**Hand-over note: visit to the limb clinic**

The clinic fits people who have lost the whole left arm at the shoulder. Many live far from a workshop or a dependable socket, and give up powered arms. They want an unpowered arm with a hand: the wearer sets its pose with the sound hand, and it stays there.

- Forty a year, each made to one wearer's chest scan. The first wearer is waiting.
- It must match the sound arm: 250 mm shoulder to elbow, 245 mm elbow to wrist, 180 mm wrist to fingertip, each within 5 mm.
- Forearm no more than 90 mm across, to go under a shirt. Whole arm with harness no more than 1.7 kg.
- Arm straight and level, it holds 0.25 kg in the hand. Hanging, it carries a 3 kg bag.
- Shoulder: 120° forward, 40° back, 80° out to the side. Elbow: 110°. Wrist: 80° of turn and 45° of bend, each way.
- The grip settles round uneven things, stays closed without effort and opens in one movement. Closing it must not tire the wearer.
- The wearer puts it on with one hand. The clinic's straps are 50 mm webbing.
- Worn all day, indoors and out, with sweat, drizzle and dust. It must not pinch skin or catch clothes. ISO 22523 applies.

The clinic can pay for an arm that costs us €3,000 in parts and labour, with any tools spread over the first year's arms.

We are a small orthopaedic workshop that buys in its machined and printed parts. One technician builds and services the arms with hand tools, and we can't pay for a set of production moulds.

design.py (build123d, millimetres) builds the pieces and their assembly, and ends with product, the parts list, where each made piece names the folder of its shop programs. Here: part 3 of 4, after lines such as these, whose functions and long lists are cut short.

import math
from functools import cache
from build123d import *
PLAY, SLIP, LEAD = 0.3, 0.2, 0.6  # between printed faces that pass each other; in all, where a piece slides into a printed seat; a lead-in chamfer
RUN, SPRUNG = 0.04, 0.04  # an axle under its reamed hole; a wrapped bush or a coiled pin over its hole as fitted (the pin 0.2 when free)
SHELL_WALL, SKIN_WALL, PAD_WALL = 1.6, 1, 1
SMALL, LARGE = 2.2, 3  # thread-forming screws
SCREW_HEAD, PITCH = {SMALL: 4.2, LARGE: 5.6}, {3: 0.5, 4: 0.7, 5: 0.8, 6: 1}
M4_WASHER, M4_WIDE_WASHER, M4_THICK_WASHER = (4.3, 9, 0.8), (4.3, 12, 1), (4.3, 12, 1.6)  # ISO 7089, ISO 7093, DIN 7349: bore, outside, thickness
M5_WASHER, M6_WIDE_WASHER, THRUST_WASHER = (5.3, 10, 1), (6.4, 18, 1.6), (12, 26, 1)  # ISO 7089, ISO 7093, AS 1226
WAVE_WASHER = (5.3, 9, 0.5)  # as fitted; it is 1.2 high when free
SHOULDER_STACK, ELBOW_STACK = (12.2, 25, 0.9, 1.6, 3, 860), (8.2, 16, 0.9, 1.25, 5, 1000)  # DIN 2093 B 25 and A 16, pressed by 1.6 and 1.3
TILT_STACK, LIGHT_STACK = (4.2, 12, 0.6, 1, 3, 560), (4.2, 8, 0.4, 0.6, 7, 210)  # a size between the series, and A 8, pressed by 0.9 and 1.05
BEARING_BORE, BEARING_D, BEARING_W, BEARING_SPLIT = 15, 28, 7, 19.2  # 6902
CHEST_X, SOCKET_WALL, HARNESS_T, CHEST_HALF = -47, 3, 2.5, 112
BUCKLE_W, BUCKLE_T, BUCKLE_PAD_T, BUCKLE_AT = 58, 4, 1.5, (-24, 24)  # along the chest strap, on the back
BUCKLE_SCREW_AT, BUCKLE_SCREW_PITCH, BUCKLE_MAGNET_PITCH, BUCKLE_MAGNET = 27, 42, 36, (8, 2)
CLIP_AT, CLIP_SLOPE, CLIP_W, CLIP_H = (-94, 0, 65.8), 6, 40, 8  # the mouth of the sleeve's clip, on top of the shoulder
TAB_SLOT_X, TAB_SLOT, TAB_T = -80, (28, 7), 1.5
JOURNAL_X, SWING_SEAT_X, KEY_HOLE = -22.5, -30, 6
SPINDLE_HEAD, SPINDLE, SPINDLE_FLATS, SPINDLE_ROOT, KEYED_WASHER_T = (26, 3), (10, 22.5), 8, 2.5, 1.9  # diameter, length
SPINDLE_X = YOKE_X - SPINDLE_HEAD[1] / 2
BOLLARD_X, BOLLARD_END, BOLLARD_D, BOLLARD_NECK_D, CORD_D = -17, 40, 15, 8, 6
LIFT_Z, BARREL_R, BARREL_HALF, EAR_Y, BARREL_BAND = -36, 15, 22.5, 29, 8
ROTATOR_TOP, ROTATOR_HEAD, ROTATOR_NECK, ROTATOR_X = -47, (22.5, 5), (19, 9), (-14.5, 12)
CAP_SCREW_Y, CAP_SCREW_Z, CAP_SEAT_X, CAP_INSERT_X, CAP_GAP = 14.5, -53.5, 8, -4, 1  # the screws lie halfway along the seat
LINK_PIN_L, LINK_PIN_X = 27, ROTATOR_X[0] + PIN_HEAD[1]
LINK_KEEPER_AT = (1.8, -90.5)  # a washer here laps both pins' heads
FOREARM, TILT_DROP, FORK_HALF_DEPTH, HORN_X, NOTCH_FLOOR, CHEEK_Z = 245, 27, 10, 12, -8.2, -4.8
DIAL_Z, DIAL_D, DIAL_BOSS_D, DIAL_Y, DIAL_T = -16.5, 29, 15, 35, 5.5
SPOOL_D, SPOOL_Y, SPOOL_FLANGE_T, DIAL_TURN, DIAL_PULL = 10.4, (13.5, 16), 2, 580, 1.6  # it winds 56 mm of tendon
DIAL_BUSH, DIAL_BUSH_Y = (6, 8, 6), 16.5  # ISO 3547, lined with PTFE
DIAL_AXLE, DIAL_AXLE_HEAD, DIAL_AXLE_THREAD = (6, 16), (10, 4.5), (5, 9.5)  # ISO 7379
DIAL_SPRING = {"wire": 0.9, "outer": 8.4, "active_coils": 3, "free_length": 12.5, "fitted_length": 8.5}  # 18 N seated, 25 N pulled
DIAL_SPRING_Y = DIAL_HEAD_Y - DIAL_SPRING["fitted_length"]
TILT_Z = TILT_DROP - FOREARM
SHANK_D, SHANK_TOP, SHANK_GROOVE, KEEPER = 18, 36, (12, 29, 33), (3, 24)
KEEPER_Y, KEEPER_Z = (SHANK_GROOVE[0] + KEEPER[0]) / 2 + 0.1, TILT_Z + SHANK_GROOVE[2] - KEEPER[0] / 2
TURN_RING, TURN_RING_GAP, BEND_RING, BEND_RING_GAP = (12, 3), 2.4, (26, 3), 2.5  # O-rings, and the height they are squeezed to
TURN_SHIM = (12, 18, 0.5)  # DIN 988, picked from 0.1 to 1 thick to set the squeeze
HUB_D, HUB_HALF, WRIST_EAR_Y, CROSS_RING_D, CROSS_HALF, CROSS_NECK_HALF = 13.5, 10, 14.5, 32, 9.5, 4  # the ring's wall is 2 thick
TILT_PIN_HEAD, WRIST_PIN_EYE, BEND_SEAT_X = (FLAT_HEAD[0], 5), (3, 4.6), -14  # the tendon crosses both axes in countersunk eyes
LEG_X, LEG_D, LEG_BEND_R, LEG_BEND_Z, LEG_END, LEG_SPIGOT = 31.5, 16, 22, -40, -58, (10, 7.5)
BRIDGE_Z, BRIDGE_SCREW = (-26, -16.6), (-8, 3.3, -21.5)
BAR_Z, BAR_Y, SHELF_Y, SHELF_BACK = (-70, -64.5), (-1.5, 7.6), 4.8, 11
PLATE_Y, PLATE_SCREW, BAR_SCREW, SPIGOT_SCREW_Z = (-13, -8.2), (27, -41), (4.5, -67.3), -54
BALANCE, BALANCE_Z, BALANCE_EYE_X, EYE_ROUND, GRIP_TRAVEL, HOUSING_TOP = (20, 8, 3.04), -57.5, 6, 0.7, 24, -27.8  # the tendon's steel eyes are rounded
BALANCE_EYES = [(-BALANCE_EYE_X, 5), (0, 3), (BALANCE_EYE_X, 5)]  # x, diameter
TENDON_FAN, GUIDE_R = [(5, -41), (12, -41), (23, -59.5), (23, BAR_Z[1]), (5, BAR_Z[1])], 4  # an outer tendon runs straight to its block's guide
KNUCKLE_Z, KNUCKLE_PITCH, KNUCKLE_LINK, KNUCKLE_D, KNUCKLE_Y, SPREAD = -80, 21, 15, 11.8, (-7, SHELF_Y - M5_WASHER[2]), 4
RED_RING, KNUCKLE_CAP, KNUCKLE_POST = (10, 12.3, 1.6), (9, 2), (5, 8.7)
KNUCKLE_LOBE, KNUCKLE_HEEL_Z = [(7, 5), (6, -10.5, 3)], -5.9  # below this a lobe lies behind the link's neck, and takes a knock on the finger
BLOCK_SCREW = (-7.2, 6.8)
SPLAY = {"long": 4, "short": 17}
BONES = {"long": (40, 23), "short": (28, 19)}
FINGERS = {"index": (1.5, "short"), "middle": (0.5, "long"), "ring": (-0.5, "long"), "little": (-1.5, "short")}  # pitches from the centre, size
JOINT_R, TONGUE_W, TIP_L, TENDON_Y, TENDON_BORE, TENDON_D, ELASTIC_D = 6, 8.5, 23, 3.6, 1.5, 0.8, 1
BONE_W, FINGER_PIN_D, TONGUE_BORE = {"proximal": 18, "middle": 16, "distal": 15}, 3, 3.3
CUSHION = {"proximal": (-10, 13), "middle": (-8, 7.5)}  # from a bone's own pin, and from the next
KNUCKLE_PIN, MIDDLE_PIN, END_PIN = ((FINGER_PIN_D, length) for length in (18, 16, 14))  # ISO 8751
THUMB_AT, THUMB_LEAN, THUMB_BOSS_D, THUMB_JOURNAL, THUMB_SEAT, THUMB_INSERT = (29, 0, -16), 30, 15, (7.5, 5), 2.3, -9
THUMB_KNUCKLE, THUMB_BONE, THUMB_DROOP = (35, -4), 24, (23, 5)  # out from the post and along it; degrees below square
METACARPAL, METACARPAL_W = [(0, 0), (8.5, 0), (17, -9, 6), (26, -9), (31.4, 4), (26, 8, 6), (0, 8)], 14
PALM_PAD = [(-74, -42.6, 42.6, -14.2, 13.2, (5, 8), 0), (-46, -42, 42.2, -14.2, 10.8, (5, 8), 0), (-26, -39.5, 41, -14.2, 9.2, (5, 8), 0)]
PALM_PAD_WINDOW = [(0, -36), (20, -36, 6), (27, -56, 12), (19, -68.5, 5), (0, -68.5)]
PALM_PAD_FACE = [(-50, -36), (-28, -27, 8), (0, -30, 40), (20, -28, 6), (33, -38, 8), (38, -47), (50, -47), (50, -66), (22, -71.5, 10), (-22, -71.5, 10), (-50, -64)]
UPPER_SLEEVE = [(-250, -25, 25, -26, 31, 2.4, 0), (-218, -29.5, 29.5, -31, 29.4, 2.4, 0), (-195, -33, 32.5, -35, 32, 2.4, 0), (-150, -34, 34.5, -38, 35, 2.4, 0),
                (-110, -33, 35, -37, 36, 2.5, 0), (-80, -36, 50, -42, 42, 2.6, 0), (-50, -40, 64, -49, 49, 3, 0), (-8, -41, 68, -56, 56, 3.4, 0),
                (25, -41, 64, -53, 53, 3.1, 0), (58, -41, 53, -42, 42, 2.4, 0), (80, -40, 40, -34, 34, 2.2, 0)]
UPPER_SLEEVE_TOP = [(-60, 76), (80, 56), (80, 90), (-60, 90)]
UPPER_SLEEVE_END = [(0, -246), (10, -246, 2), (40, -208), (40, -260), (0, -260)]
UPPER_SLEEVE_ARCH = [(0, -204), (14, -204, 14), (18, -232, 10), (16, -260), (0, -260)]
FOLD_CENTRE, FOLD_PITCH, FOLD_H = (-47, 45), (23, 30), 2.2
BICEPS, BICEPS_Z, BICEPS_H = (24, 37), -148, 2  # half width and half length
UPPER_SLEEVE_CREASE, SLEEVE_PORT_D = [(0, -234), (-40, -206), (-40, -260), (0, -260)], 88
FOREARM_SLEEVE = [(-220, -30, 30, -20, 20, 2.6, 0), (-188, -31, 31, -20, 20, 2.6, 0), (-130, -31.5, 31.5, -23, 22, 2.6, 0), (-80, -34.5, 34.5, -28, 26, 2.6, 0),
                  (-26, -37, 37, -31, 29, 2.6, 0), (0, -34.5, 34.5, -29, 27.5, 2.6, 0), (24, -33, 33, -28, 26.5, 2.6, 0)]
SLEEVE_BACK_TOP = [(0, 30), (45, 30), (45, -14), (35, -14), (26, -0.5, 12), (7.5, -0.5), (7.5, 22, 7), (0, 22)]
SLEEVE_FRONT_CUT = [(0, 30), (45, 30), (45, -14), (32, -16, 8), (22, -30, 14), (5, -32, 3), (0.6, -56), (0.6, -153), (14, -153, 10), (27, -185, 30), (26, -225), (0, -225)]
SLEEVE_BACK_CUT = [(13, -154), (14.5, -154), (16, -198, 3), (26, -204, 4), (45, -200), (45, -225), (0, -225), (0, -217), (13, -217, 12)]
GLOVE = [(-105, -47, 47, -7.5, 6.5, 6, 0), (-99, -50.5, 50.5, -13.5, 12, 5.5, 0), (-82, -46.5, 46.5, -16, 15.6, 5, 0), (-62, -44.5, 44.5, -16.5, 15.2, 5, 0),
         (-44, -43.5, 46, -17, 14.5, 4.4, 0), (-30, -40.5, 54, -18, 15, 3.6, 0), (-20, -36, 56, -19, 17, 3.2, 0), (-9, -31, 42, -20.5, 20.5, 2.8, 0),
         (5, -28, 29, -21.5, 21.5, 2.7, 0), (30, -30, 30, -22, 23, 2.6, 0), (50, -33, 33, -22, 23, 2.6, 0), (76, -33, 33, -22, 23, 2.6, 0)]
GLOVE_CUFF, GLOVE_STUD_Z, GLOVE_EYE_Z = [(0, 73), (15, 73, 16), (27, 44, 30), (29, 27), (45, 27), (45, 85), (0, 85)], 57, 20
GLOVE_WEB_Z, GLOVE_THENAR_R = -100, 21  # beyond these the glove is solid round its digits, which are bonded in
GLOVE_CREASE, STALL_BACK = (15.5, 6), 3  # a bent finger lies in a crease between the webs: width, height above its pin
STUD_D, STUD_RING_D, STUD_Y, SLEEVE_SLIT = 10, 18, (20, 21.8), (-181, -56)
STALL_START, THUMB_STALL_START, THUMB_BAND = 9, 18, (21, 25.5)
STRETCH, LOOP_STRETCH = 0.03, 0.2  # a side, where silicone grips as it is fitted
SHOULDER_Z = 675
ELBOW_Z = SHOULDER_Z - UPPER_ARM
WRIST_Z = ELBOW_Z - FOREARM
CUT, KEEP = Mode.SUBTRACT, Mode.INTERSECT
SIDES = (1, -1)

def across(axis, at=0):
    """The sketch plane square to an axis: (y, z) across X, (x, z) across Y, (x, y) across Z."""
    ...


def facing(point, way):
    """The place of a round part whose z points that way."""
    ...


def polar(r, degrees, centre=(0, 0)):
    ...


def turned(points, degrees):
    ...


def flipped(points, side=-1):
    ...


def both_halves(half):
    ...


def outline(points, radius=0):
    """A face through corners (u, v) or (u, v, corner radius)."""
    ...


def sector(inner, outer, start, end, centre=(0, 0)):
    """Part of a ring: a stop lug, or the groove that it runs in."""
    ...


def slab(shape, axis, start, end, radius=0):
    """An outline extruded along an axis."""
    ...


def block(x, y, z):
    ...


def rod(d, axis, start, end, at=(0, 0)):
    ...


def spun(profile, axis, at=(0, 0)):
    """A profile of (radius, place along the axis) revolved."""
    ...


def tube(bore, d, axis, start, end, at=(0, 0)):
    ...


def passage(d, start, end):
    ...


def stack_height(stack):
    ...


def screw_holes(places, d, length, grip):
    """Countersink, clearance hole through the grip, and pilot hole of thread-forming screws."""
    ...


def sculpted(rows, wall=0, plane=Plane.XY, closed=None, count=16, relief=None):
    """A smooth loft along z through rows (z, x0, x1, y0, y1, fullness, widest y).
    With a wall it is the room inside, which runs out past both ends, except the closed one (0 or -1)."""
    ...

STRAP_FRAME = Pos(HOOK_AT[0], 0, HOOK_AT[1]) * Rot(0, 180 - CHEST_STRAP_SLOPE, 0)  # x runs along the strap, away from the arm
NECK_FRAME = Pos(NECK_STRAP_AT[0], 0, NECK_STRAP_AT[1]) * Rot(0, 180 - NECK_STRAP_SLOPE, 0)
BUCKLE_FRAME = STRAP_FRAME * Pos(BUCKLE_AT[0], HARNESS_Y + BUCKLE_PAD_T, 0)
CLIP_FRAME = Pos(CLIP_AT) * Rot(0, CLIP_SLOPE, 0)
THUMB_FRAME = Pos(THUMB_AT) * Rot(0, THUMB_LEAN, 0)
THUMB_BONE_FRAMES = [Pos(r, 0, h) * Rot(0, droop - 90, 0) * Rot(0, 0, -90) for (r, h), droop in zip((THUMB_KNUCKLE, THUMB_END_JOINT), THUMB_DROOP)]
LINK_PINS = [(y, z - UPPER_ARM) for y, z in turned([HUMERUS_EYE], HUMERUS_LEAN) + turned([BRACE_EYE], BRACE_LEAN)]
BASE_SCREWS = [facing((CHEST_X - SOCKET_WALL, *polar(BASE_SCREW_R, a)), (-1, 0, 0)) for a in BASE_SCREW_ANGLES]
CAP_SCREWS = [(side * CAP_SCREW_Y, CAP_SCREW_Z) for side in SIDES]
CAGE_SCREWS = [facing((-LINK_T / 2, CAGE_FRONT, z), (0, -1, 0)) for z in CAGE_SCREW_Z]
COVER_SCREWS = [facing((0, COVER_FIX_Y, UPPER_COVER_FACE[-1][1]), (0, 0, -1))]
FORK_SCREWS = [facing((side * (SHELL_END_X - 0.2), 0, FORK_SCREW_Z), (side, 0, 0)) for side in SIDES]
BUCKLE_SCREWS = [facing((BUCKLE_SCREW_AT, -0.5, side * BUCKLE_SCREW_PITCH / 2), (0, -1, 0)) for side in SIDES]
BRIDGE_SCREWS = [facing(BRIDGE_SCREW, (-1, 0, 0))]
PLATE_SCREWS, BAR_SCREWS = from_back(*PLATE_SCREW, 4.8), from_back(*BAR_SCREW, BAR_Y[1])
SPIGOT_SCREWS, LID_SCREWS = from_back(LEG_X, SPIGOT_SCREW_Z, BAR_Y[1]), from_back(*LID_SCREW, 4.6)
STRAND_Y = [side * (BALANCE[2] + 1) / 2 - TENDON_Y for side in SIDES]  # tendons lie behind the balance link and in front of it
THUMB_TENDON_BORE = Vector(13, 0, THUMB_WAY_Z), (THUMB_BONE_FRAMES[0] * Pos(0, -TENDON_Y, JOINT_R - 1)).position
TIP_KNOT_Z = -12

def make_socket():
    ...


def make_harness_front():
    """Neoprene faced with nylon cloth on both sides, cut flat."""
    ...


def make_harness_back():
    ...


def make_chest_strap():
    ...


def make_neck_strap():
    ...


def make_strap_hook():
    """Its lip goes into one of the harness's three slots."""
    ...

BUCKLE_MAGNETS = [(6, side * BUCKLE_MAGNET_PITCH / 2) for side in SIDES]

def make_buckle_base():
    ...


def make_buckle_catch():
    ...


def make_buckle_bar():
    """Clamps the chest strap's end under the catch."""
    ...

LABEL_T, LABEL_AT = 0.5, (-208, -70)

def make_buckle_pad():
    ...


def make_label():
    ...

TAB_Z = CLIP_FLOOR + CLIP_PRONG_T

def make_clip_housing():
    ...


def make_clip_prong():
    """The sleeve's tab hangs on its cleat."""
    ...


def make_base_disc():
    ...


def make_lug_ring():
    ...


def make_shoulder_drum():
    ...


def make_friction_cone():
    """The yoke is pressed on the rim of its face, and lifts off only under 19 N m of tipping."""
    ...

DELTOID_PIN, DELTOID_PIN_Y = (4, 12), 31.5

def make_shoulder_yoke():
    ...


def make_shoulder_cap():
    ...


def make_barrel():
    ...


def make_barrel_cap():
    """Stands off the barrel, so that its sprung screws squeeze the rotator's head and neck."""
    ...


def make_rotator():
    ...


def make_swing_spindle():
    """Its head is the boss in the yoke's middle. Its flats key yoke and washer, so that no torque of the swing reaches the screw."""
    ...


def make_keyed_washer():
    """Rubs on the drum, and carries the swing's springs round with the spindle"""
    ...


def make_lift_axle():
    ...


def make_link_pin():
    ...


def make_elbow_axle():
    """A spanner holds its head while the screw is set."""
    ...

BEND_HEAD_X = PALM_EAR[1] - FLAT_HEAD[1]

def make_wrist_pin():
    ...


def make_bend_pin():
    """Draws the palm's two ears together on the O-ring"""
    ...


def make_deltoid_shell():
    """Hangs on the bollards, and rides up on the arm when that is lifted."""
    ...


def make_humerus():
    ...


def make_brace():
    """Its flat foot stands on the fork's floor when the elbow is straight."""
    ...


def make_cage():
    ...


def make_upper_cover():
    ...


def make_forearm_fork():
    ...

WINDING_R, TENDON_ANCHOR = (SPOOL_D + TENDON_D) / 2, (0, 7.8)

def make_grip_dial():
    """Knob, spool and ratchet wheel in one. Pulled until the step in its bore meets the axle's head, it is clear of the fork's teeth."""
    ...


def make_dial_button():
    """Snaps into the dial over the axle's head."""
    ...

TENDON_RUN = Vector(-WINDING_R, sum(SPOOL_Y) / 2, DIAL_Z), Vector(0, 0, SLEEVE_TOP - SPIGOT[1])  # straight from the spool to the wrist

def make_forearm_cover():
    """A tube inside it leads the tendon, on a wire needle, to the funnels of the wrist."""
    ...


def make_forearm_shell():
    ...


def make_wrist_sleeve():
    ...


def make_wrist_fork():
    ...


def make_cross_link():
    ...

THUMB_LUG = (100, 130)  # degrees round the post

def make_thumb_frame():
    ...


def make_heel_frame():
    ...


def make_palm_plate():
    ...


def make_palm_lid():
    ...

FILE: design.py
def make_balance_link():
    """The main tendon doubles back through the middle eye and goes on to the thumb. Another runs through each outer eye to two fingers. So all five share the pull."""
    with BuildPart() as link:
        with BuildSketch(across("Y")):
            RectangleRounded(*BALANCE[:2], 3)
            for x, d in BALANCE_EYES:
                with Locations((x, 0)):
                    Circle(d / 2, mode=CUT)
        extrude(amount=BALANCE[2] / 2, both=True)
        fillet([edge for edge in link.edges() if edge.is_closed], EYE_ROUND)
    return link.part


def finger_frame(name):
    """From the hand to a finger's spread axis."""
    pitches, size = FINGERS[name]
    return Pos(pitches * KNUCKLE_PITCH, 0, KNUCKLE_Z) * Rot(0, -math.copysign(SPLAY[size], pitches), 0)


def bone_frames(name):
    """From the hand to a finger's three pins."""
    first, second = BONES[FINGERS[name][1]]
    return [finger_frame(name) * Pos(0, 0, -KNUCKLE_LINK - drop) for drop in (0, first, first + second)]


def block_screw(pitches):
    side = math.copysign(1, pitches)
    return facing((pitches * KNUCKLE_PITCH + side * BLOCK_SCREW[0], SHELF_BACK, KNUCKLE_Z + BLOCK_SCREW[1]), (0, 1, 0))


@cache
def make_thumb_bar():
    with BuildPart() as bar:
        for z, inner, outer in ((LEG_END, 23.5, 39.5), (BAR_Z[0], 21.5, 41)):
            with BuildSketch(across("Z", z)):
                with Locations(((inner + outer) / 2, 0)):
                    RectangleRounded(outer - inner, 2 * BAR_Y[1], 4)
        loft()
        add(block((0.8, 27), BAR_Y, BAR_Z))
        add(spun([(0, LEG_END), (LEG_SPIGOT[0] / 2, LEG_END), (LEG_SPIGOT[0] / 2, LEG_END + LEG_SPIGOT[1], 0.8), (0, LEG_END + LEG_SPIGOT[1])], "Z", (LEG_X, 0)))
        with BuildSketch(across("Y", SHELF_BACK)):  # shelf with the fin between the fingers
            add(outline([(0.8, BAR_Z[1]), (34, BAR_Z[1]), (38, -82, 1), (KNUCKLE_PITCH + 2.5, -82), (KNUCKLE_PITCH + 2, -87, 1), (KNUCKLE_PITCH - 1.5, -87, 1),
                         (KNUCKLE_PITCH - 2.5, -82), (0.8, -82)]))
        extrude(amount=SHELF_BACK - SHELF_Y)
        with Locations(finger_frame("index"), finger_frame("middle")):
            add(slab(both_halves(KNUCKLE_LOBE), "Y", SHELF_Y, SHELF_BACK))
            add([block((-7, 7), (0, JOINT_R + SLIP), (-15, KNUCKLE_HEEL_Z)), rod(KNUCKLE_POST[0] + PLAY, "Y", 0, SHELF_BACK)], mode=CUT)
        add(slab([(20, -55), (LEG_X - 1, -69), (LEG_X - 1, -71), (20, -71)], "Y", STRAND_Y[1], 1 - TENDON_Y), mode=CUT)  # the outer tendon's way
        add(screw_holes(BAR_SCREWS[:1], SMALL, 16, 10) + screw_holes(SPIGOT_SCREWS[:1], SMALL, 10, 2.5), mode=CUT)
        add([*screw_holes([block_screw(0.5), block_screw(1.5)], SMALL, 14, 6.5), rod(SCREW_HEAD[SMALL] + 0.2, "Y", BAR_Y[1] + 1, SHELF_BACK, BAR_SCREW)], mode=CUT)
    return bar.part


def make_heel_bar():
    with BuildPart() as bar:
        add(make_thumb_bar().mirror(Plane.YZ))
    return bar.part


def knuckle_block(size):
    """Its horns end the finger's spread. It is the same from both sides, so that it serves both halves of the hand."""
    half, top, ears = KNUCKLE_PITCH / 2 - 0.3, BAR_Z[0] - KNUCKLE_Z, JOINT_R + 1 - KNUCKLE_LINK
    swept = both_halves([(TONGUE_W / 2, 0), (TONGUE_W / 2, ears), (15, ears), (15, -20)])
    wall = -TENDON_D / 2 - top * math.tan(math.radians(SPLAY[size]))
    groove = [(-TENDON_D / 2, 0), (wall, top, GUIDE_R), (-half - 1, top), (-half - 1, top + 1), (wall + 2.5, top + 1), (2.5, 0)]
    with BuildPart() as seat:
        with BuildSketch(across("Y")):
            add(outline(both_halves([(half - 0.5, top, 1), (half, -7, 1.5)])))
            Circle(RED_RING[1] / 2 + PLAY, mode=CUT)
            for side in SIDES:
                add(outline(turned(swept, SPLAY[size] + side * SPREAD)), mode=CUT)
            with Locations(BLOCK_SCREW):
                Circle(0.4 * SMALL, mode=CUT)
        extrude(amount=SHELF_Y, both=True)
        add([slab(groove, "Y", side * (TENDON_Y - 1), side * 6) for side in SIDES], mode=CUT)  # its rounded wall turns the tendon into the finger's line
    return seat.part


def make_inner_block():
    return knuckle_block("long")


def make_outer_block():
    return knuckle_block("short")


# Fingers: each bone is drawn from its own pin, running down z, with the palm toward -y

def tongue():
    """Goes into the next bone's fork. Its square heel meets the fork's floor when the finger is straight."""
    with BuildPart() as end:
        with BuildSketch(across("X")):
            Circle(JOINT_R)
            add(outline([(-JOINT_R, 0), (0, 0), (0, -JOINT_R), (JOINT_R, -JOINT_R, 0.5), (JOINT_R, JOINT_R + 1), (-JOINT_R, JOINT_R + 1)]))
            Circle(TONGUE_BORE / 2, mode=CUT)
        extrude(amount=TONGUE_W / 2, both=True)
        add(tube(2 * TENDON_Y - 1, 24, "X", -TENDON_BORE / 2, TENDON_BORE / 2) & block((-2, 2), (-8, 8), (-8, JOINT_R)), mode=CUT)  # groove for tendon and elastic
    return end.part


def cord_bores(start, end):
    return [rod(TENDON_BORE, "Z", start, end, (0, side * TENDON_Y)) for side in SIDES]


def bone_rows(kind, length=TIP_L):
    """z, width, front, back, corner radius."""
    r, end, w = JOINT_R, JOINT_R + PLAY - length, BONE_W[kind]
    return {"proximal": [(r, w, -r, r, 2.4), (-5, w, -r, r, 2.4), (-10, 16, -r, r, 2.4), (end, 14, -r, r, 2.4)],
            "middle": [(r, w, -r, r, 2.4), (-3, w, -r, r, 2.4), (-7, 14.5, -r, r, 2.4), (end, 13.5, -r, r, 2.4)],
            "distal": [(r, w, -r, r, 2.4), (-7, w, -r, r, 2.4), (-18, 12, -r, 4, 3), (-21.5, 10, -5, 2.4, 3), (-length, 6, -3.4, 0.6, 1.8)]}[kind]


def bone_body(rows, grown=0):
    with BuildPart() as body:
        for z, width, front, back, radius in rows:
            with BuildSketch(across("Z", z - grown * (back < 3))):
                with Locations((0, (front + back) / 2)):
                    RectangleRounded(width + 2 * grown, back - front + 2 * grown, radius + grown)
        loft(ruled=True)
    return body.part

def cushion(top, bottom, grown=0):
    """The recess in a bone's palm side that keys its pad."""
    return slab(both_halves([(3.5 + grown, top + grown), (2.7 + grown, bottom - grown)]), "Y", -JOINT_R - 0.5, 0.8 - JOINT_R, 1.2)


def bone(kind, length=TIP_L, kink=0):
    with BuildPart() as part:
        add(bone_body(bone_rows(kind, length)))
        add(block((-10, 10), (-7, 7), (0, 7)) - rod(2 * JOINT_R, "X", -10, 10), mode=CUT)
        add(block((-TONGUE_W / 2 - 0.2, TONGUE_W / 2 + 0.2), (-7, 7), (-JOINT_R - 0.05, 7)), mode=CUT)
        add(rod(FINGER_PIN_D, "X", -10, 10), mode=CUT)
        if kind == "distal":
            add([*cord_bores(-13, -5), rod(3, "Y", -7, 7, (0, TIP_KNOT_Z)), cushion(-8.5, -18, 0.1)], mode=CUT)  # both cords are knotted in the cross hole
        else:
            add(Pos(0, 0, -length) * (Rot(kink, 0, 0) * tongue() & block((-9, 9), (-JOINT_R - 0.01, 10), (-10, 10))))
            add(cord_bores(3 - length if kink else -JOINT_R - length, -5), mode=CUT)
        if kind in CUSHION and not kink:
            add(cushion(CUSHION[kind][0], CUSHION[kind][1] - length, 0.1), mode=CUT)
    return part.part


def make_long_proximal():
    return bone("proximal", BONES["long"][0])


def make_short_proximal():
    return bone("proximal", BONES["short"][0])


def make_long_middle():
    return bone("middle", BONES["long"][1])


def make_short_middle():
    return bone("middle", BONES["short"][1])


def make_fingertip():
    return bone("distal")


def make_thumb_proximal():
    return bone("middle", THUMB_BONE, THUMB_DROOP[0] - THUMB_DROOP[1])


CAP_Y = SHELF_BACK + WAVE_WASHER[2]  # the underside of a knuckle cap's head
KNUCKLE_SCREW = facing((0, CAP_Y + KNUCKLE_CAP[1], 0), (0, 1, 0))


def make_knuckle_link():
    front, back = KNUCKLE_Y
    neck = JOINT_R + 0.5 - KNUCKLE_LINK
    with BuildPart() as link:
        add(spun([(0, front), (KNUCKLE_D / 2, front, 0.3), (KNUCKLE_D / 2, back - RED_RING[2]), (RED_RING[0] / 2, back - RED_RING[2]), (RED_RING[0] / 2, back), (0, back)], "Y"))
        with BuildSketch(across("X")):
            add(outline([(-JOINT_R, -2), (back - RED_RING[2], -2), (back - RED_RING[2], -6.5), (JOINT_R, -6.5), (JOINT_R, neck), (-JOINT_R, neck)]))
        extrude(amount=TONGUE_W / 2, both=True)
        add(Pos(0, 0, -KNUCKLE_LINK) * tongue())
        add([rod(TENDON_BORE, "Z", -12, 7, (0, -TENDON_Y)), rod(TENDON_BORE, "Z", -12, -6, (0, TENDON_Y))], mode=CUT)
        add([rod(KNUCKLE_POST[0] + 0.1, "Y", CAP_Y - KNUCKLE_POST[1], back), *screw_holes([KNUCKLE_SCREW], LARGE, 16, 10)], mode=CUT)
    return link.part


def make_knuckle_ring():
    """The wear ring between a link's head and its block."""
    with BuildPart() as ring:
        with BuildSketch(across("Y", KNUCKLE_Y[1])):
            add(sector(RED_RING[0] / 2, RED_RING[1] / 2, -40, 220))
        extrude(amount=RED_RING[2])
    return ring.part


CAP_BORE = 3.2


def make_knuckle_cap():
    (head, head_t), (post, length), sink = KNUCKLE_CAP, KNUCKLE_POST, SCREW_HEAD[LARGE] / 2
    with BuildPart() as cap:
        with BuildSketch(Plane.XZ):
            add(outline([(sink, head_t), (head / 2 - 0.4, head_t), (head / 2, head_t - 0.4), (head / 2, 0), (post / 2, 0), (post / 2, -length), (CAP_BORE / 2, -length),
                         (CAP_BORE / 2, head_t - sink + CAP_BORE / 2)]))
        revolve(axis=Axis.Z)
    return cap.part


THUMB_PORT = (14, 0.5)


def make_metacarpal():
    knuckle = THUMB_BONE_FRAMES[0]
    with BuildPart() as part:
        with BuildSketch(across("Y")):
            add(outline(METACARPAL))
        extrude(amount=METACARPAL_W / 2, both=True)
        add(slab(both_halves([(METACARPAL_W / 2, -9), (METACARPAL_W / 2, 8)]), "X", 0, 40, 2.4), mode=KEEP)
        add(spun([(0, 8), (THUMB_BOSS_D / 2, 8, 2), (THUMB_BOSS_D / 2, 0), (THUMB_JOURNAL[0] / 2, 0), (THUMB_JOURNAL[0] / 2, -THUMB_JOURNAL[1], 0.4), (0, -THUMB_JOURNAL[1])], "Z"))
        add(slab(sector(5.5, THUMB_BOSS_D / 2 - 0.1, *THUMB_LUG), "Z", -1.5, 0))
        add(knuckle * tongue())
        add([rod(4.4, "Z", -THUMB_JOURNAL[1], THUMB_SEAT), rod(M4_WASHER[1] + 0.4, "Z", THUMB_SEAT, 9)], mode=CUT)  # its friction is set from above
        add(rod(5, "Y", -8, 8, THUMB_PORT), mode=CUT)  # the elastic is tied in the port
        add([passage(TENDON_BORE, *THUMB_TENDON_BORE), passage(TENDON_BORE, (knuckle * Pos(0, TENDON_Y, JOINT_R - 1)).position, (THUMB_PORT[0], 0, THUMB_PORT[1]))], mode=CUT)
    return part.part


# Silicone pads

def cuff(rows, top, bottom, back):
    """The part of a pad that hugs one bone, as far round as y = back."""
    return (bone_body(rows, PAD_WALL) & block((-12, 12), (-9, back), (bottom, top))) - bone_body(rows, -STRETCH)


def thimble():
    return cuff(bone_rows("distal"), -8, -30, 9) + cushion(-8.5, -18)


@cache
def finger_pad(size):
    first, second = BONES[size]
    with BuildPart() as pad:
        with BuildSketch(across("Y", -JOINT_R)):
            add(outline(both_halves([(6.5, KNUCKLE_LINK - 3), (4.2, 5, 6), (4.2, -first - second - 9)])))
            with Locations((0, KNUCKLE_LINK)):  # the loop that hangs on the knuckle link
                Circle(KNUCKLE_D / 2 + 1.6)
                Circle(KNUCKLE_D / 2 - LOOP_STRETCH, mode=CUT)
        extrude(amount=PAD_WALL)
        add([cuff(bone_rows("proximal", first), -11, 8 - first, 1), cushion(CUSHION["proximal"][0], CUSHION["proximal"][1] - first)])
        with Locations((0, 0, -first)):
            add([cuff(bone_rows("middle", second), -7.5, 7 - second, 1), cushion(CUSHION["middle"][0], CUSHION["middle"][1] - second)])
        add(Pos(0, 0, -first - second) * thimble())
    return pad.part


def make_long_pad():
    return finger_pad("long")


def make_short_pad():
    return finger_pad("short")


def make_thumb_pad():
    """Two bands and a thimble on one strip. It is parted from the palm pad"""
    first, second = THUMB_BONE_FRAMES
    band = THUMB_BAND

    def belly(lift):
        spots = [(first * Pos(0, -JOINT_R - lift, z)).position for z in (-2, -1 - THUMB_BONE)] + [(second * Pos(0, -JOINT_R - lift, -9)).position]
        return [(band[0], -9 - lift), (band[1] + 1, -9 - lift)] + [(p.X, p.Z) for p in spots]

    with BuildPart() as pad:
        with BuildSketch(across("X", band[0])):
            add(outline(both_halves([(METACARPAL_W / 2 + PAD_WALL, -9 - PAD_WALL), (METACARPAL_W / 2 + PAD_WALL, 8 + PAD_WALL)]), 2.4 + PAD_WALL))
            add(outline(both_halves([(METACARPAL_W / 2, -9), (METACARPAL_W / 2, 8)]), 2.4), mode=CUT)
        extrude(amount=band[1] - band[0])
        add(slab(belly(0) + belly(PAD_WALL)[::-1], "Y", -4, 4))
        add([first * cuff(bone_rows("middle", THUMB_BONE), -9, -14, 9), second * thimble()])
    return pad.part


def hollowed(blank, room):
    with BuildPart() as skin:
        add(blank)
        add(room, mode=CUT)
    return skin.part


def palm_pad_form():
    with BuildPart() as blank:
        add(sculpted(PALM_PAD, count=8))
        add(slab(PALM_PAD_FACE, "Y", -20, 20), mode=KEEP)
        add([slab(both_halves(PALM_PAD_WINDOW), "Y", -20, 0), slab(both_halves([(0, -47, 40), (30, -52, 6), (30, -80), (0, -80)]), "Y", 0, 20)], mode=CUT)
    return blank.part, sculpted(PALM_PAD, PAD_WALL, count=8)


def make_palm_pad():
    return hollowed(*palm_pad_form())


# Skin: thin silicone, pressed over a last. Each form gives the outer body with its openings, and the last.

def sleeve_folds(x, z):
    """Four folds ring the shoulder, and give the sleeve its slack. A raised panel runs down the arm below them."""
    rings = math.hypot((x - FOLD_CENTRE[0]) / FOLD_PITCH[0], (z - FOLD_CENTRE[1]) / FOLD_PITCH[1])
    panel = (x / BICEPS[0]) ** 4 + ((z - BICEPS_Z) / BICEPS[1]) ** 4
    return FOLD_H * math.sin(math.pi * rings) ** 2 if 1 < rings < 5 else BICEPS_H / (1 + panel ** 4)


TAB_PLANE, TAB_EYE = Plane(CLIP_FRAME * Pos(TAB_SLOT_X - CLIP_AT[0], 0, TAB_Z)), [size - 2 * STRETCH for size in TAB_SLOT]


def upper_sleeve_form():
    with BuildPart() as blank:
        add(sculpted(UPPER_SLEEVE, count=44, relief=sleeve_folds))
        add([slab(UPPER_SLEEVE_TOP, "Y", -70, 70), rod(SLEEVE_PORT_D, "X", -60, -5)], mode=CUT)
        add([slab(both_halves(UPPER_SLEEVE_END), "Y", -50, 50), slab(both_halves(UPPER_SLEEVE_ARCH), "Y", -50, 0)], mode=CUT)
        add(slab(UPPER_SLEEVE_CREASE, "X", -50, 50), mode=CUT)  # room for the bent forearm
        with BuildSketch(TAB_PLANE):  # the tab lies over the shoulder
            add(outline([(47, -22), (-8, -18, 5), (-8, 18, 5), (47, 22), (58, 0)]))
            SlotOverall(*TAB_EYE, rotation=90, mode=CUT)
        extrude(amount=TAB_T)
    return blank.part, sculpted(UPPER_SLEEVE, SKIN_WALL, count=44, relief=sleeve_folds)


def make_upper_sleeve():
    return hollowed(*upper_sleeve_form())


def forearm_sleeve_form():
    with BuildPart() as blank:
        add(sculpted(FOREARM_SLEEVE))
        add(slab(both_halves(SLEEVE_FRONT_CUT), "Y", -40, -4), mode=CUT)
        for side in SIDES:
            add(slab(flipped(SLEEVE_BACK_CUT, side), "Y", -40, 40), mode=CUT)
        add([slab(both_halves(SLEEVE_BACK_TOP), "Y", -5, 40), block((-0.6, 0.6), (0, 40), SLEEVE_SLIT)], mode=CUT)
        add(rod(DIAL_BOSS_D + 2, "Y", 0, 40, (0, DIAL_Z)), mode=CUT)  # buttons over the dial
        add(rod(STUD_D, "Y", STUD_Y[0] - SKIN_WALL, STUD_Y[1], (0, GLOVE_STUD_Z - FOREARM)))
    return blank.part, sculpted(FOREARM_SLEEVE, SKIN_WALL)


def make_forearm_sleeve():
    return hollowed(*forearm_sleeve_form())


def stall_over(stations, tip):
    """Outer body and last of a glove finger, through stations (frame, row) and on over the thimble, which it grips.
    The digits are pressed apart, so that each last can be drawn, and bonded into the glove's body"""
    grown = PAD_WALL - STRETCH
    end = [(z - grown * (back < 3), width + 2 * grown, front - grown, back + grown, r + grown) for z, width, front, back, r in bone_rows("distal")[1:]]
    stations = stations + [(tip, (-4, 15, -JOINT_R - PAD_WALL, JOINT_R, 2.4))] + [(tip, row) for row in end]
    bodies = []
    for wall in (SKIN_WALL, 0):
        shifts = [SKIN_WALL - wall] + [0] * (len(stations) - 3) + [-wall, -wall]
        with BuildPart() as body:
            for shift, (frame, (z, width, front, back, radius)) in zip(shifts, stations):
                with BuildSketch(Plane(frame * Pos(0, (front + back) / 2, z + shift))):
                    RectangleRounded(width + 2 * wall, back - front + 2 * wall, radius + wall)
            loft(ruled=True)
        bodies.append(body.part)
    return bodies


@cache
def stall_form(size):
    first, second = BONES[size]
    widths = [(STALL_START, 18), (-11, 18), (-first, 16.2), (-first - 8, 16.5)]
    blank, last = stall_over([(Location(), (z, width, -JOINT_R - PAD_WALL, JOINT_R + 0.1, 2.4)) for z, width in widths], Pos(0, 0, -first - second))
    return blank - block((-15, 15), (-SHELF_Y - PLAY, 15), (STALL_BACK, 15)), last


def thumb_stall_form():
    first, second = THUMB_BONE_FRAMES
    root = Rot(0, -90, 0) * Rot(0, 0, -90)
    stations = [(root, (-r, METACARPAL_W + 2 * grown, -9 - grown, 8 + grown, 2.4 + grown)) for r, grown in ((THUMB_STALL_START, 0), (THUMB_BAND[0] - 0.5, PAD_WALL), (THUMB_BAND[1] + 1, PAD_WALL))]
    return stall_over(stations + [(first, (z, 16.4, -JOINT_R - PAD_WALL, JOINT_R + PAD_WALL, 2.8)) for z in (-2, 2 - THUMB_BONE)], second)


def make_long_stall():
    return hollowed(*stall_form("long"))


def make_short_stall():
    return hollowed(*stall_form("short"))


def make_thumb_stall():
    return hollowed(*thumb_stall_form())


def glove_creases(wall=0):
    half, top = GLOVE_CREASE[0] / 2 + wall, GLOVE_CREASE[1] + 3 * wall
    return [bone_frames(name)[0] * slab(both_halves([(half, top, 3 + wall), (half, -20)]), "Y", -20, -JOINT_R - PAD_WALL - SKIN_WALL / 2) for name in FINGERS]


def glove_form():
    with BuildPart() as blank:
        add(sculpted(GLOVE, count=36))
        add([slab(both_halves(GLOVE_CUFF), "Y", -40, 40), block((-40, 40), (-40, 2), (31, 85)), rod(9, "Y", -40, 0, (0, GLOVE_EYE_Z))], mode=CUT)
        add([*(bone_frames(name)[0] * stall_form(size)[0] for name, (_, size) in FINGERS.items()), THUMB_FRAME * thumb_stall_form()[0]], mode=CUT)
        add(glove_creases(), mode=CUT)
    with BuildPart() as room:
        add(sculpted(GLOVE, SKIN_WALL, count=36))
        add([block((-60, 60), (-20, 20), (-120, GLOVE_WEB_Z)), THUMB_FRAME * block((GLOVE_THENAR_R, 50), (-20, 20), (-13, 20))], mode=CUT)
        add(glove_creases(SKIN_WALL), mode=CUT)
        add(tube(STUD_D - 2 * STRETCH, STUD_RING_D, "Y", STUD_Y[0], 30, (0, GLOVE_STUD_Z)), mode=CUT)  # leaves the ring that is pressed on the forearm sleeve's stud
    return blank.part, room.part


def make_glove():
    return hollowed(*glove_form())


# Bought parts

def make_screw(d, length):
    """Countersunk thread-forming screw for plastics."""
    head = SCREW_HEAD[d] / 2
    with BuildPart() as screw:
        add(spun([(0, 0), (head, 0), (d / 2, d / 2 - head), (d / 2, 0.4 - length), (0.35 * d, -length), (0, -length)], "Z"))
        with BuildSketch():
            RegularPolygon(0.4 * d, 6)
        extrude(amount=-0.4 * d, mode=CUT)
    return screw.part


def make_button_screw(d, length):
    """ISO 7380."""
    head, high, key = {4: (7.6, 2.2, 2.5), 6: (10.5, 3.3, 4)}[d]
    with BuildPart() as screw:
        add(spun([(0, high), (0.36 * d, high), (head / 2, 0.5 * high, high), (head / 2, 0), (d / 2, 0), (d / 2, 0.1 * d - length), (0.4 * d, -length), (0, -length)], "Z"))
        with BuildSketch(across("Z", high)):
            RegularPolygon(key / 2, 6, major_radius=False)
        extrude(amount=-0.6 * high, mode=CUT)
    return screw.part


def make_washer(bore, d, thickness):
    with BuildPart() as washer:
        with BuildSketch():
            Circle(d / 2)
            Circle(bore / 2, mode=CUT)
        extrude(amount=thickness)
    return washer.part


def make_insert(d, length):
    with BuildPart() as insert:
        add(tube(d, d + 1, "Z", -length, 0))
    return insert.part


def make_cage_screw():
    """ISO 10642 M3 x 10."""
    with BuildPart() as screw:
        add(spun([(0, 0), (3.35, 0), (1.5, -1.85), (1.5, -9.7), (1.2, -10), (0, -10)], "Z"))
        with BuildSketch():
            RegularPolygon(1, 6, major_radius=False)
        extrude(amount=-1.3, mode=CUT)
    return screw.part


def make_dial_axle():
    """ISO 7379 shoulder screw, standing on its shoulder."""
    (d, length), (head, high), (thread, thread_l) = DIAL_AXLE, DIAL_AXLE_HEAD, DIAL_AXLE_THREAD
    with BuildPart() as axle:
        add([rod(thread, "Z", -thread_l, 0), rod(d - RUN, "Z", 0, length), rod(head, "Z", length, length + high)])
        with BuildSketch(across("Z", length + high)):
            RegularPolygon(1.5, 6, major_radius=False)
        extrude(amount=-2.5, mode=CUT)
    return axle.part


def make_dial_spring():
    with BuildPart() as spring:
        add(tube(DIAL_SPRING["outer"] - 2 * DIAL_SPRING["wire"], DIAL_SPRING["outer"], "Z", 0, DIAL_SPRING["fitted_length"]))
    return spring.part


def make_spring_stack(stack):
    """Discs stacked rim to rim and eye to eye, drawn as one"""
    bore, d, thickness, _, count, _ = stack
    high, rims, eyes = stack_height(stack) / count, [], []
    for k in range(count):
        low, top = k * high, (k + 1) * high
        if k % 2:
            rims += [(bore / 2 + 0.3, low), (d / 2, top - thickness), (d / 2, top)]
            eyes += [(bore / 2, low + thickness), (d / 2 - 0.3, top)]
        else:
            rims += [(d / 2, low + thickness)]
            eyes += [(bore / 2, top - thickness), (bore / 2, top)]
    with BuildPart() as discs:
        add(spun([(d / 2, 0), *rims, *eyes[::-1]], "Z"))
    return discs.part


def make_magnet(d, length):
    with BuildPart() as magnet:
        Cylinder(d / 2, length, align=(Align.CENTER, Align.CENTER, Align.MIN))
        chamfer(magnet.edges().filter_by(GeomType.CIRCLE), 0.2)
    return magnet.part


def make_coiled_pin(d, length):
    """ISO 8751, as fitted; its coils are drawn as a tube"""
    r, bore = (d + SPRUNG) / 2, 0.35 * d
    with BuildPart() as pin:
        add(spun([(bore, 0), (r - 0.15, 0), (r, 0.8), (r, length - 0.8), (r - 0.15, length), (bore, length)], "Z"))
    return pin.part


def make_o_ring(bore, cord):
    with BuildPart() as ring:
        Torus((bore + cord) / 2, cord / 2)
    return ring.part


if __name__ == "__main__":
    shoulder, elbow, tilt, hand = (Pos(0, 0, z) for z in (SHOULDER_Z, ELBOW_Z, ELBOW_Z + TILT_Z, WRIST_Z))
    buckle, thumb, dial = shoulder * BUCKLE_FRAME, hand * THUMB_FRAME, elbow * Pos(0, 0, DIAL_Z)
    knuckles = {name: hand * finger_frame(name) for name in FINGERS}
    bones = {name: [hand * frame for frame in bone_frames(name)] for name in FINGERS}
    thumb_bones = [thumb * frame for frame in THUMB_BONE_FRAMES]
    longs, shorts = ([name for name in FINGERS if FINGERS[name][1] == size] for size in ("long", "short"))
    seats = {name: hand * Pos(pitches * KNUCKLE_PITCH, 0, KNUCKLE_Z) * Rot(0, 0, 180 * (pitches < 0)) for name, (pitches, _) in FINGERS.items()}
    OUT, IN, BACK, FRONT, UP, DOWN = (1, 0, 0), (-1, 0, 0), (0, 1, 0), (0, -1, 0), (0, 0, 1), (0, 0, -1)

    # Each friction joint has a washer, its disc springs and a screw on one seat
    swing_seat, lift_seat = shoulder * across("X", SWING_SEAT_X).location * Rot(180, 0, 0), shoulder * facing((0, EAR_Y, LIFT_Z), BACK)
    elbow_seat, elbow_screw_seat = elbow * facing((HORN_X, 0, 0), OUT), elbow * facing((-HORN_X, 0, 0), IN)
    tilt_seat, bend_seat, thumb_seat = tilt * facing((0, -WRIST_EAR_Y, 0), FRONT), hand * facing((BEND_SEAT_X, 0, 0), IN), thumb * Pos(0, 0, THUMB_SEAT)
    twist_seats = [shoulder * facing((CAP_SEAT_X, *at), OUT) for at in CAP_SCREWS]
    keeper_seat, dial_seat = shoulder * facing((ROTATOR_X[0], *LINK_KEEPER_AT), IN), dial * facing((0, FORK_HALF_DEPTH, 0), BACK)
    on_m4, on_wide_m4, on_wide_m6 = (Pos(0, 0, size[2]) for size in (M4_WASHER, M4_WIDE_WASHER, M6_WIDE_WASHER))
    on_shoulder_stack, on_elbow_stack, on_tilt_stack, on_light_stack = (Pos(0, 0, stack_height(stack)) for stack in (SHOULDER_STACK, ELBOW_STACK, TILT_STACK, LIGHT_STACK))
    shoulder_stacks, light_seats = [swing_seat * Pos(0, 0, KEYED_WASHER_T), lift_seat * Pos(0, 0, THRUST_WASHER[2])], [*twist_seats, thumb_seat, bend_seat]
    bearing_seats = [hand * facing((side * (CROSS_HALF - BEARING_W), 0, 0), (side, 0, 0)) for side in SIDES]

    link_pin, cage_screw, inner_block, outer_block = make_link_pin(), make_cage_screw(), make_inner_block(), make_outer_block()
    knuckle_link, knuckle_ring, knuckle_cap, fingertip = make_knuckle_link(), make_knuckle_ring(), make_knuckle_cap(), make_fingertip()
    long_proximal, long_middle, long_pad, long_stall = make_long_proximal(), make_long_middle(), make_long_pad(), make_long_stall()
    short_proximal, short_middle, short_pad, short_stall = make_short_proximal(), make_short_middle(), make_short_pad(), make_short_stall()
    screw, button_screw, washer, spring_stack = map(cache, (make_screw, make_button_screw, make_washer, make_spring_stack))
    magnet, insert, coiled_pin = map(cache, (make_magnet, make_insert, make_coiled_pin))

    assembly = Compound(children=[
        shoulder * make_socket(),  # Socket-1
        shoulder * make_harness_front(),  # Harness front-1
        shoulder * make_harness_back(),  # Harness back-1
        shoulder * STRAP_FRAME * make_chest_strap(),  # Chest strap-1
        shoulder * NECK_FRAME * make_neck_strap(),  # Neck strap-1
        shoulder * STRAP_FRAME * make_strap_hook(),  # Strap hook-1
        buckle * Rot(90, 0, 0) * make_buckle_pad(),  # Buckle pad-1
        buckle * make_buckle_base(),  # Buckle base-1
        buckle * make_buckle_catch(),  # Buckle catch-1
        buckle * make_buckle_bar(),  # Buckle bar-1
        *[buckle * place * screw(SMALL, 10) for place in BUCKLE_SCREWS],  # Buckle screw
        *[buckle * facing((x, BUCKLE_T, z), way) * magnet(*BUCKLE_MAGNET) for way in (FRONT, BACK) for x, z in BUCKLE_MAGNETS],  # Magnet
        shoulder * Pos(LABEL_AT[0], CHEST_HALF, LABEL_AT[1]) * Rot(90, 0, 0) * make_label(),  # Label-1
        shoulder * CLIP_FRAME * make_clip_housing(),  # Clip housing-1
        shoulder * CLIP_FRAME * make_clip_prong(),  # Clip prong-1
        shoulder * make_base_disc(),  # Base disc-1
        shoulder * make_lug_ring(),  # Lug ring-1
        shoulder * make_shoulder_drum(),  # Shoulder drum-1
        shoulder * make_friction_cone(),  # Friction cone-1
        *[shoulder * place * screw(LARGE, 22) for place in BASE_SCREWS],  # Base screw
        shoulder * make_shoulder_yoke(),  # Shoulder yoke-1
        shoulder * make_shoulder_cap(),  # Shoulder cap-1
        shoulder * across("X", SPINDLE_X).location * make_swing_spindle(),  # Swing spindle-1
        swing_seat * make_keyed_washer(),  # Keyed washer-1
        lift_seat * washer(*THRUST_WASHER),  # Thrust washer-1
        *[seat * spring_stack(SHOULDER_STACK) for seat in shoulder_stacks],  # Shoulder spring pack
        *[seat * washer(*M6_WIDE_WASHER) for seat in (*(stack * on_shoulder_stack for stack in shoulder_stacks), elbow_seat, elbow_screw_seat)],  # Wide washer M6
        *[seat * on_shoulder_stack * on_wide_m6 * button_screw(6, 16) for seat in shoulder_stacks],  # Screw M6
        shoulder * facing((0, -EAR_Y, LIFT_Z), FRONT) * make_lift_axle(),  # Lift axle-1
        shoulder * make_barrel(),  # Barrel-1
        shoulder * make_barrel_cap(),  # Barrel cap-1
        shoulder * make_deltoid_shell(),  # Deltoid shell-1
        *[shoulder * facing((BOLLARD_X, side * DELTOID_PIN_Y, 0), (0, side, 0)) * coiled_pin(*DELTOID_PIN) for side in SIDES],  # Deltoid pin
        shoulder * make_rotator(),  # Rotator-1
        *[shoulder * facing((LINK_PIN_X, y, z), IN) * link_pin for y, z in LINK_PINS],  # Link pin
        elbow * make_humerus(),  # Humerus-1
        elbow * make_brace(),  # Brace-1
        shoulder * make_cage(),  # Cage-1
        *[shoulder * place * cage_screw for place in CAGE_SCREWS],  # Cage screw
        shoulder * make_upper_cover(),  # Upper cover-1
        shoulder * COVER_SCREWS[0] * screw(SMALL, 8),  # Cover screw-1
        elbow_seat * on_wide_m6 * spring_stack(ELBOW_STACK),  # Elbow spring pack-1
        elbow_seat * on_wide_m6 * on_elbow_stack * make_elbow_axle(),  # Elbow axle-1
        keeper_seat * on_wide_m4 * button_screw(4, 8),  # Keeper screw-1
        elbow * make_forearm_fork(),  # Forearm fork-1
        elbow * make_forearm_cover(),  # Forearm cover-1
        elbow * make_forearm_shell(),  # Forearm shell-1
        *[elbow * place * screw(LARGE, 20) for place in FORK_SCREWS],  # Fork screw
        dial * make_grip_dial(),  # Grip dial-1
        dial * make_dial_button(),  # Dial button-1
        dial * facing((0, DIAL_BUSH_Y, 0), FRONT) * washer(DIAL_BUSH[0], DIAL_BUSH[1] + SPRUNG, DIAL_BUSH[2]),  # Dial bush-1
        dial_seat * make_dial_axle(),  # Dial axle-1
        dial_seat * insert(DIAL_AXLE_THREAD[0], 10),  # Insert M5-1
        dial * facing((0, DIAL_SPRING_Y, 0), BACK) * make_dial_spring(),  # Dial spring-1
        *[seat * insert(4, 6) for seat in [*(shoulder * facing((CAP_INSERT_X, *at), OUT) for at in CAP_SCREWS), thumb * Pos(0, 0, THUMB_INSERT), keeper_seat]],  # Insert M4
        *[seat * washer(*M4_WASHER) for seat in light_seats],  # Washer M4
        elbow_screw_seat * on_wide_m6 * washer(*M4_THICK_WASHER),  # Thick washer-1
        *[seat * washer(*M4_WIDE_WASHER) for seat in (tilt_seat, keeper_seat)],  # Wide washer M4
        *[seat * on_m4 * spring_stack(LIGHT_STACK) for seat in light_seats],  # Light spring pack
        tilt_seat * on_wide_m4 * spring_stack(TILT_STACK),  # Tilt spring pack-1
        *[seat * on_m4 * on_light_stack * button_screw(4, 20) for seat in twist_seats],  # Barrel screw
        thumb_seat * on_m4 * on_light_stack * button_screw(4, 20),  # Thumb screw-1
        *[seat * button_screw(4, 10) for seat in (tilt_seat * on_wide_m4 * on_tilt_stack, bend_seat * on_m4 * on_light_stack)],  # Wrist screw
        elbow_screw_seat * on_wide_m6 * Pos(0, 0, M4_THICK_WASHER[2]) * button_screw(4, 10),  # Elbow screw-1
        elbow * make_wrist_sleeve(),  # Wrist sleeve-1
        *[elbow * facing((-KEEPER[1] / 2, side * KEEPER_Y, KEEPER_Z), OUT) * coiled_pin(*KEEPER) for side in SIDES],  # Keeper pin
        tilt * Pos(0, 0, SHANK_TOP + TURN_RING_GAP / 2) * make_o_ring(*TURN_RING),  # Turn O-ring-1
        tilt * Pos(0, 0, SHANK_TOP + TURN_RING_GAP) * washer(*TURN_SHIM),  # Turn shim-1
        tilt * make_wrist_fork(),  # Wrist fork-1
        tilt * Pos(0, HUB_HALF, 0) * Rot(-90, 0, 0) * make_wrist_pin(),  # Wrist pin-1
        hand * across("X", BEND_HEAD_X).location * make_bend_pin(),  # Bend pin-1

        hand * make_cross_link(),  # Cross link-1
        *[seat * washer(BEARING_SPLIT + 0.2, BEARING_D, BEARING_W) for seat in bearing_seats],  # Bearing outer ring
        *[seat * washer(BEARING_BORE, BEARING_SPLIT, BEARING_W) for seat in bearing_seats],  # Bearing inner ring
        hand * facing((-CROSS_HALF - BEND_RING_GAP / 2, 0, 0), OUT) * make_o_ring(*BEND_RING),  # Bend O-ring-1
        hand * make_thumb_frame(),  # Thumb frame-1
        hand * make_heel_frame(),  # Heel frame-1
        hand * BRIDGE_SCREWS[0] * screw(LARGE, 16),  # Bridge screw-1
        hand * make_thumb_bar(),  # Thumb bar-1
        hand * make_heel_bar(),  # Heel bar-1
        hand * make_palm_plate(),  # Palm plate-1
        hand * make_palm_lid(),  # Palm lid-1
        hand * Pos(0, -TENDON_Y, BALANCE_Z) * make_balance_link(),  # Balance link-1
        *[hand * place * screw(SMALL, 16) for place in PLATE_SCREWS + BAR_SCREWS + LID_SCREWS],  # Palm screw
        *[hand * place * screw(SMALL, 10) for place in SPIGOT_SCREWS],  # Spigot screw
        *[seats[name] * inner_block for name in longs],  # Inner block
        *[seats[name] * outer_block for name in shorts],  # Outer block
        *[hand * block_screw(pitches) * screw(SMALL, 14) for pitches, _ in FINGERS.values()],  # Block screw
        *[place * knuckle_link for place in knuckles.values()],  # Knuckle link
        *[place * knuckle_ring for place in knuckles.values()],  # Knuckle ring
        *[place * facing((0, KNUCKLE_Y[1], 0), BACK) * washer(*M5_WASHER) for place in knuckles.values()],  # Knuckle washer
        *[place * facing((0, SHELF_BACK, 0), BACK) * washer(*WAVE_WASHER) for place in knuckles.values()],  # Wave washer
        *[place * facing((0, CAP_Y, 0), BACK) * knuckle_cap for place in knuckles.values()],  # Knuckle cap
        *[place * KNUCKLE_SCREW * screw(LARGE, 16) for place in knuckles.values()],  # Knuckle screw
        *[bones[name][0] * long_proximal for name in longs],  # Long proximal
        *[bones[name][0] * short_proximal for name in shorts],  # Short proximal
        *[bones[name][1] * long_middle for name in longs],  # Long middle
        *[bones[name][1] * short_middle for name in shorts],  # Short middle
        thumb * make_metacarpal(),  # Metacarpal-1
        thumb_bones[0] * make_thumb_proximal(),  # Thumb proximal-1
        *[frames[-1] * fingertip for frames in [*bones.values(), thumb_bones]],  # Fingertip
        *[frames[0] * facing((-KNUCKLE_PIN[1] / 2, 0, 0), OUT) * coiled_pin(*KNUCKLE_PIN) for frames in bones.values()],  # Knuckle pin
        *[frames[-2] * facing((-MIDDLE_PIN[1] / 2, 0, 0), OUT) * coiled_pin(*MIDDLE_PIN) for frames in [*bones.values(), thumb_bones]],  # Middle pin
        *[frames[-1] * facing((-END_PIN[1] / 2, 0, 0), OUT) * coiled_pin(*END_PIN) for frames in [*bones.values(), thumb_bones]],  # End pin
        *[bones[name][0] * long_pad for name in longs],  # Long pad
        *[bones[name][0] * short_pad for name in shorts],  # Short pad
        thumb * make_thumb_pad(),  # Thumb pad-1
        hand * make_palm_pad(),  # Palm pad-1
        shoulder * make_upper_sleeve(),  # Upper sleeve-1
        elbow * make_forearm_sleeve(),  # Forearm sleeve-1
        hand * make_glove(),  # Glove-1
        *[bones[name][0] * long_stall for name in longs],  # Long stall
        *[bones[name][0] * short_stall for name in shorts],  # Short stall
        thumb * make_thumb_stall(),  # Thumb stall-1
    ])

    def at(frame, x=0, y=0, z=0):
        return list((frame * Pos(x, y, z)).position)

    def way(frame, direction):
        return list(Vector(at(frame, *direction)) - frame.position)

    def copies(name, *numbers):
        return [f"{name}-{number}" for number in numbers]

    def made(names, material, finish):
        return {name: {"folder": name.lower().replace(" ", "_"), "material": material, "finish": finish} for name in names}

    def tapped(name, material, finish, thread, length):
        hole = {"male": False, "d": thread[0], "pitch": PITCH[thread[0]], "from": [0, 0, -length], "to": [0, 0, thread[1] - length]}
        return {name: {**made([name], material, finish)[name], "threads": [hole]}}

    def forming_screws(names, d, length):
        thread = {"male": True, "d": d, "pitch": -round(0.45 * d, 2), "from": [0, 0, (d - SCREW_HEAD[d]) / 2], "to": [0, 0, -length]}
        return {name: {"bought": f"countersunk thread-forming screw for plastics {d} x {length}, stainless", "material": "stainless steel 304",
                       "finish": "blackened steel", "threads": [thread]} for name in names}

    def steel(name, **more):
        return {"bought": name, "material": "stainless steel 304", "finish": "stainless steel", **more}

    def discs(stack):
        bore, d, thickness, free, count, newtons = stack
        return {"bought": f"disc spring DIN 2093, {d} x {bore} x {thickness}, {free} high, {count} in series, {newtons} N as fitted",
                "material": "spring steel 51CrV4", "finish": "phosphated, dark grey", "grams": round(0.00785 * spring_stack(stack).volume, 2)}

    def hinge(name, on, moves, frame, axis, limits, **more):
        return {"name": name, "type": "hinge", "on": on, "moves": moves, "at": at(frame), "axis": way(frame, axis), "range": list(limits), **more}

    def put(names, direction=None, travel=40, frame=Location()):
        step = {"put": [names] if isinstance(names, str) else names}
        return {**step, "from": way(frame, direction), "travel": travel} if direction else step

    def stretched_on(name):
        return {"put": [name], "in_place": "opened"}

    def stacked(seat, *names):
        return [put(name, UP, 40, seat) for name in names]

    def through_eye(x, d, y, way):
        """A tendon's points from the middle of an eye in the balance link, over one face, to the link's upper (1) or lower (-1) edge."""
        rim = BALANCE_Z + way * (d - TENDON_D) / 2
        return [["balance link", at(hand, x, *p)] for p in ((-TENDON_Y, rim), (y, rim + way * EYE_ROUND), (y, BALANCE_Z + way * BALANCE[1] / 2))]

    spool = dial * across("Y", sum(SPOOL_Y) / 2).location
    main_tendon = [["dial", at(spool, *TENDON_ANCHOR)], *(["forearm", at(spool, *polar(WINDING_R, a))] for a in (135, 180)),
                   *(["forearm", at(elbow, *Edge.make_line(*TENDON_RUN) @ share)] for share in (0.1, 0.5, 1)),
                   ["wrist fork", at(tilt, 0, 0, 18)], ["cross link", at(tilt)], ["cross link", at(hand, 0, 0, CROSS_RING_D / 2)], ["palm", at(hand)],
                   ["palm", at(hand, 0, 0, BRIDGE_Z[1])], ["palm", at(hand, 0, 0, BRIDGE_Z[0])],
                   *through_eye(*BALANCE_EYES[1], STRAND_Y[0], 1)[::-1], *through_eye(*BALANCE_EYES[1], STRAND_Y[1], 1)[1:]]

    # One row for each digit: its bodies from the root out, the frames of its pins, its bones, its pins, its pad and its stall
    digits, blocks = {}, {}
    for k, (name, (_, size)) in enumerate(FINGERS.items(), 1):
        kind, n = size.title(), (longs if size == "long" else shorts).index(name) + 1
        blocks[name] = f"{'Inner' if size == 'long' else 'Outer'} block-{n}"
        digits[name] = ([f"{name} {part}" for part in ("link", "proximal", "middle", "tip")], bones[name],
                        [f"Knuckle link-{k}", f"{kind} proximal-{n}", f"{kind} middle-{n}", f"Fingertip-{k}"],
                        [f"Knuckle pin-{k}", f"Middle pin-{k}", f"End pin-{k}"], f"{kind} pad-{n}", f"{kind} stall-{n}")
    digits["thumb"] = (["thumb root", "thumb proximal", "thumb tip"], thumb_bones, ["Metacarpal-1", "Thumb proximal-1", "Fingertip-5"],
                       ["Middle pin-5", "End pin-5"], "Thumb pad-1", "Thumb stall-1")

    digit_bodies, digit_joints, digit_joins, digit_couples, digit_slings, digit_bends, digit_cords, digit_groups = {}, [], [], [], [], [], [], []
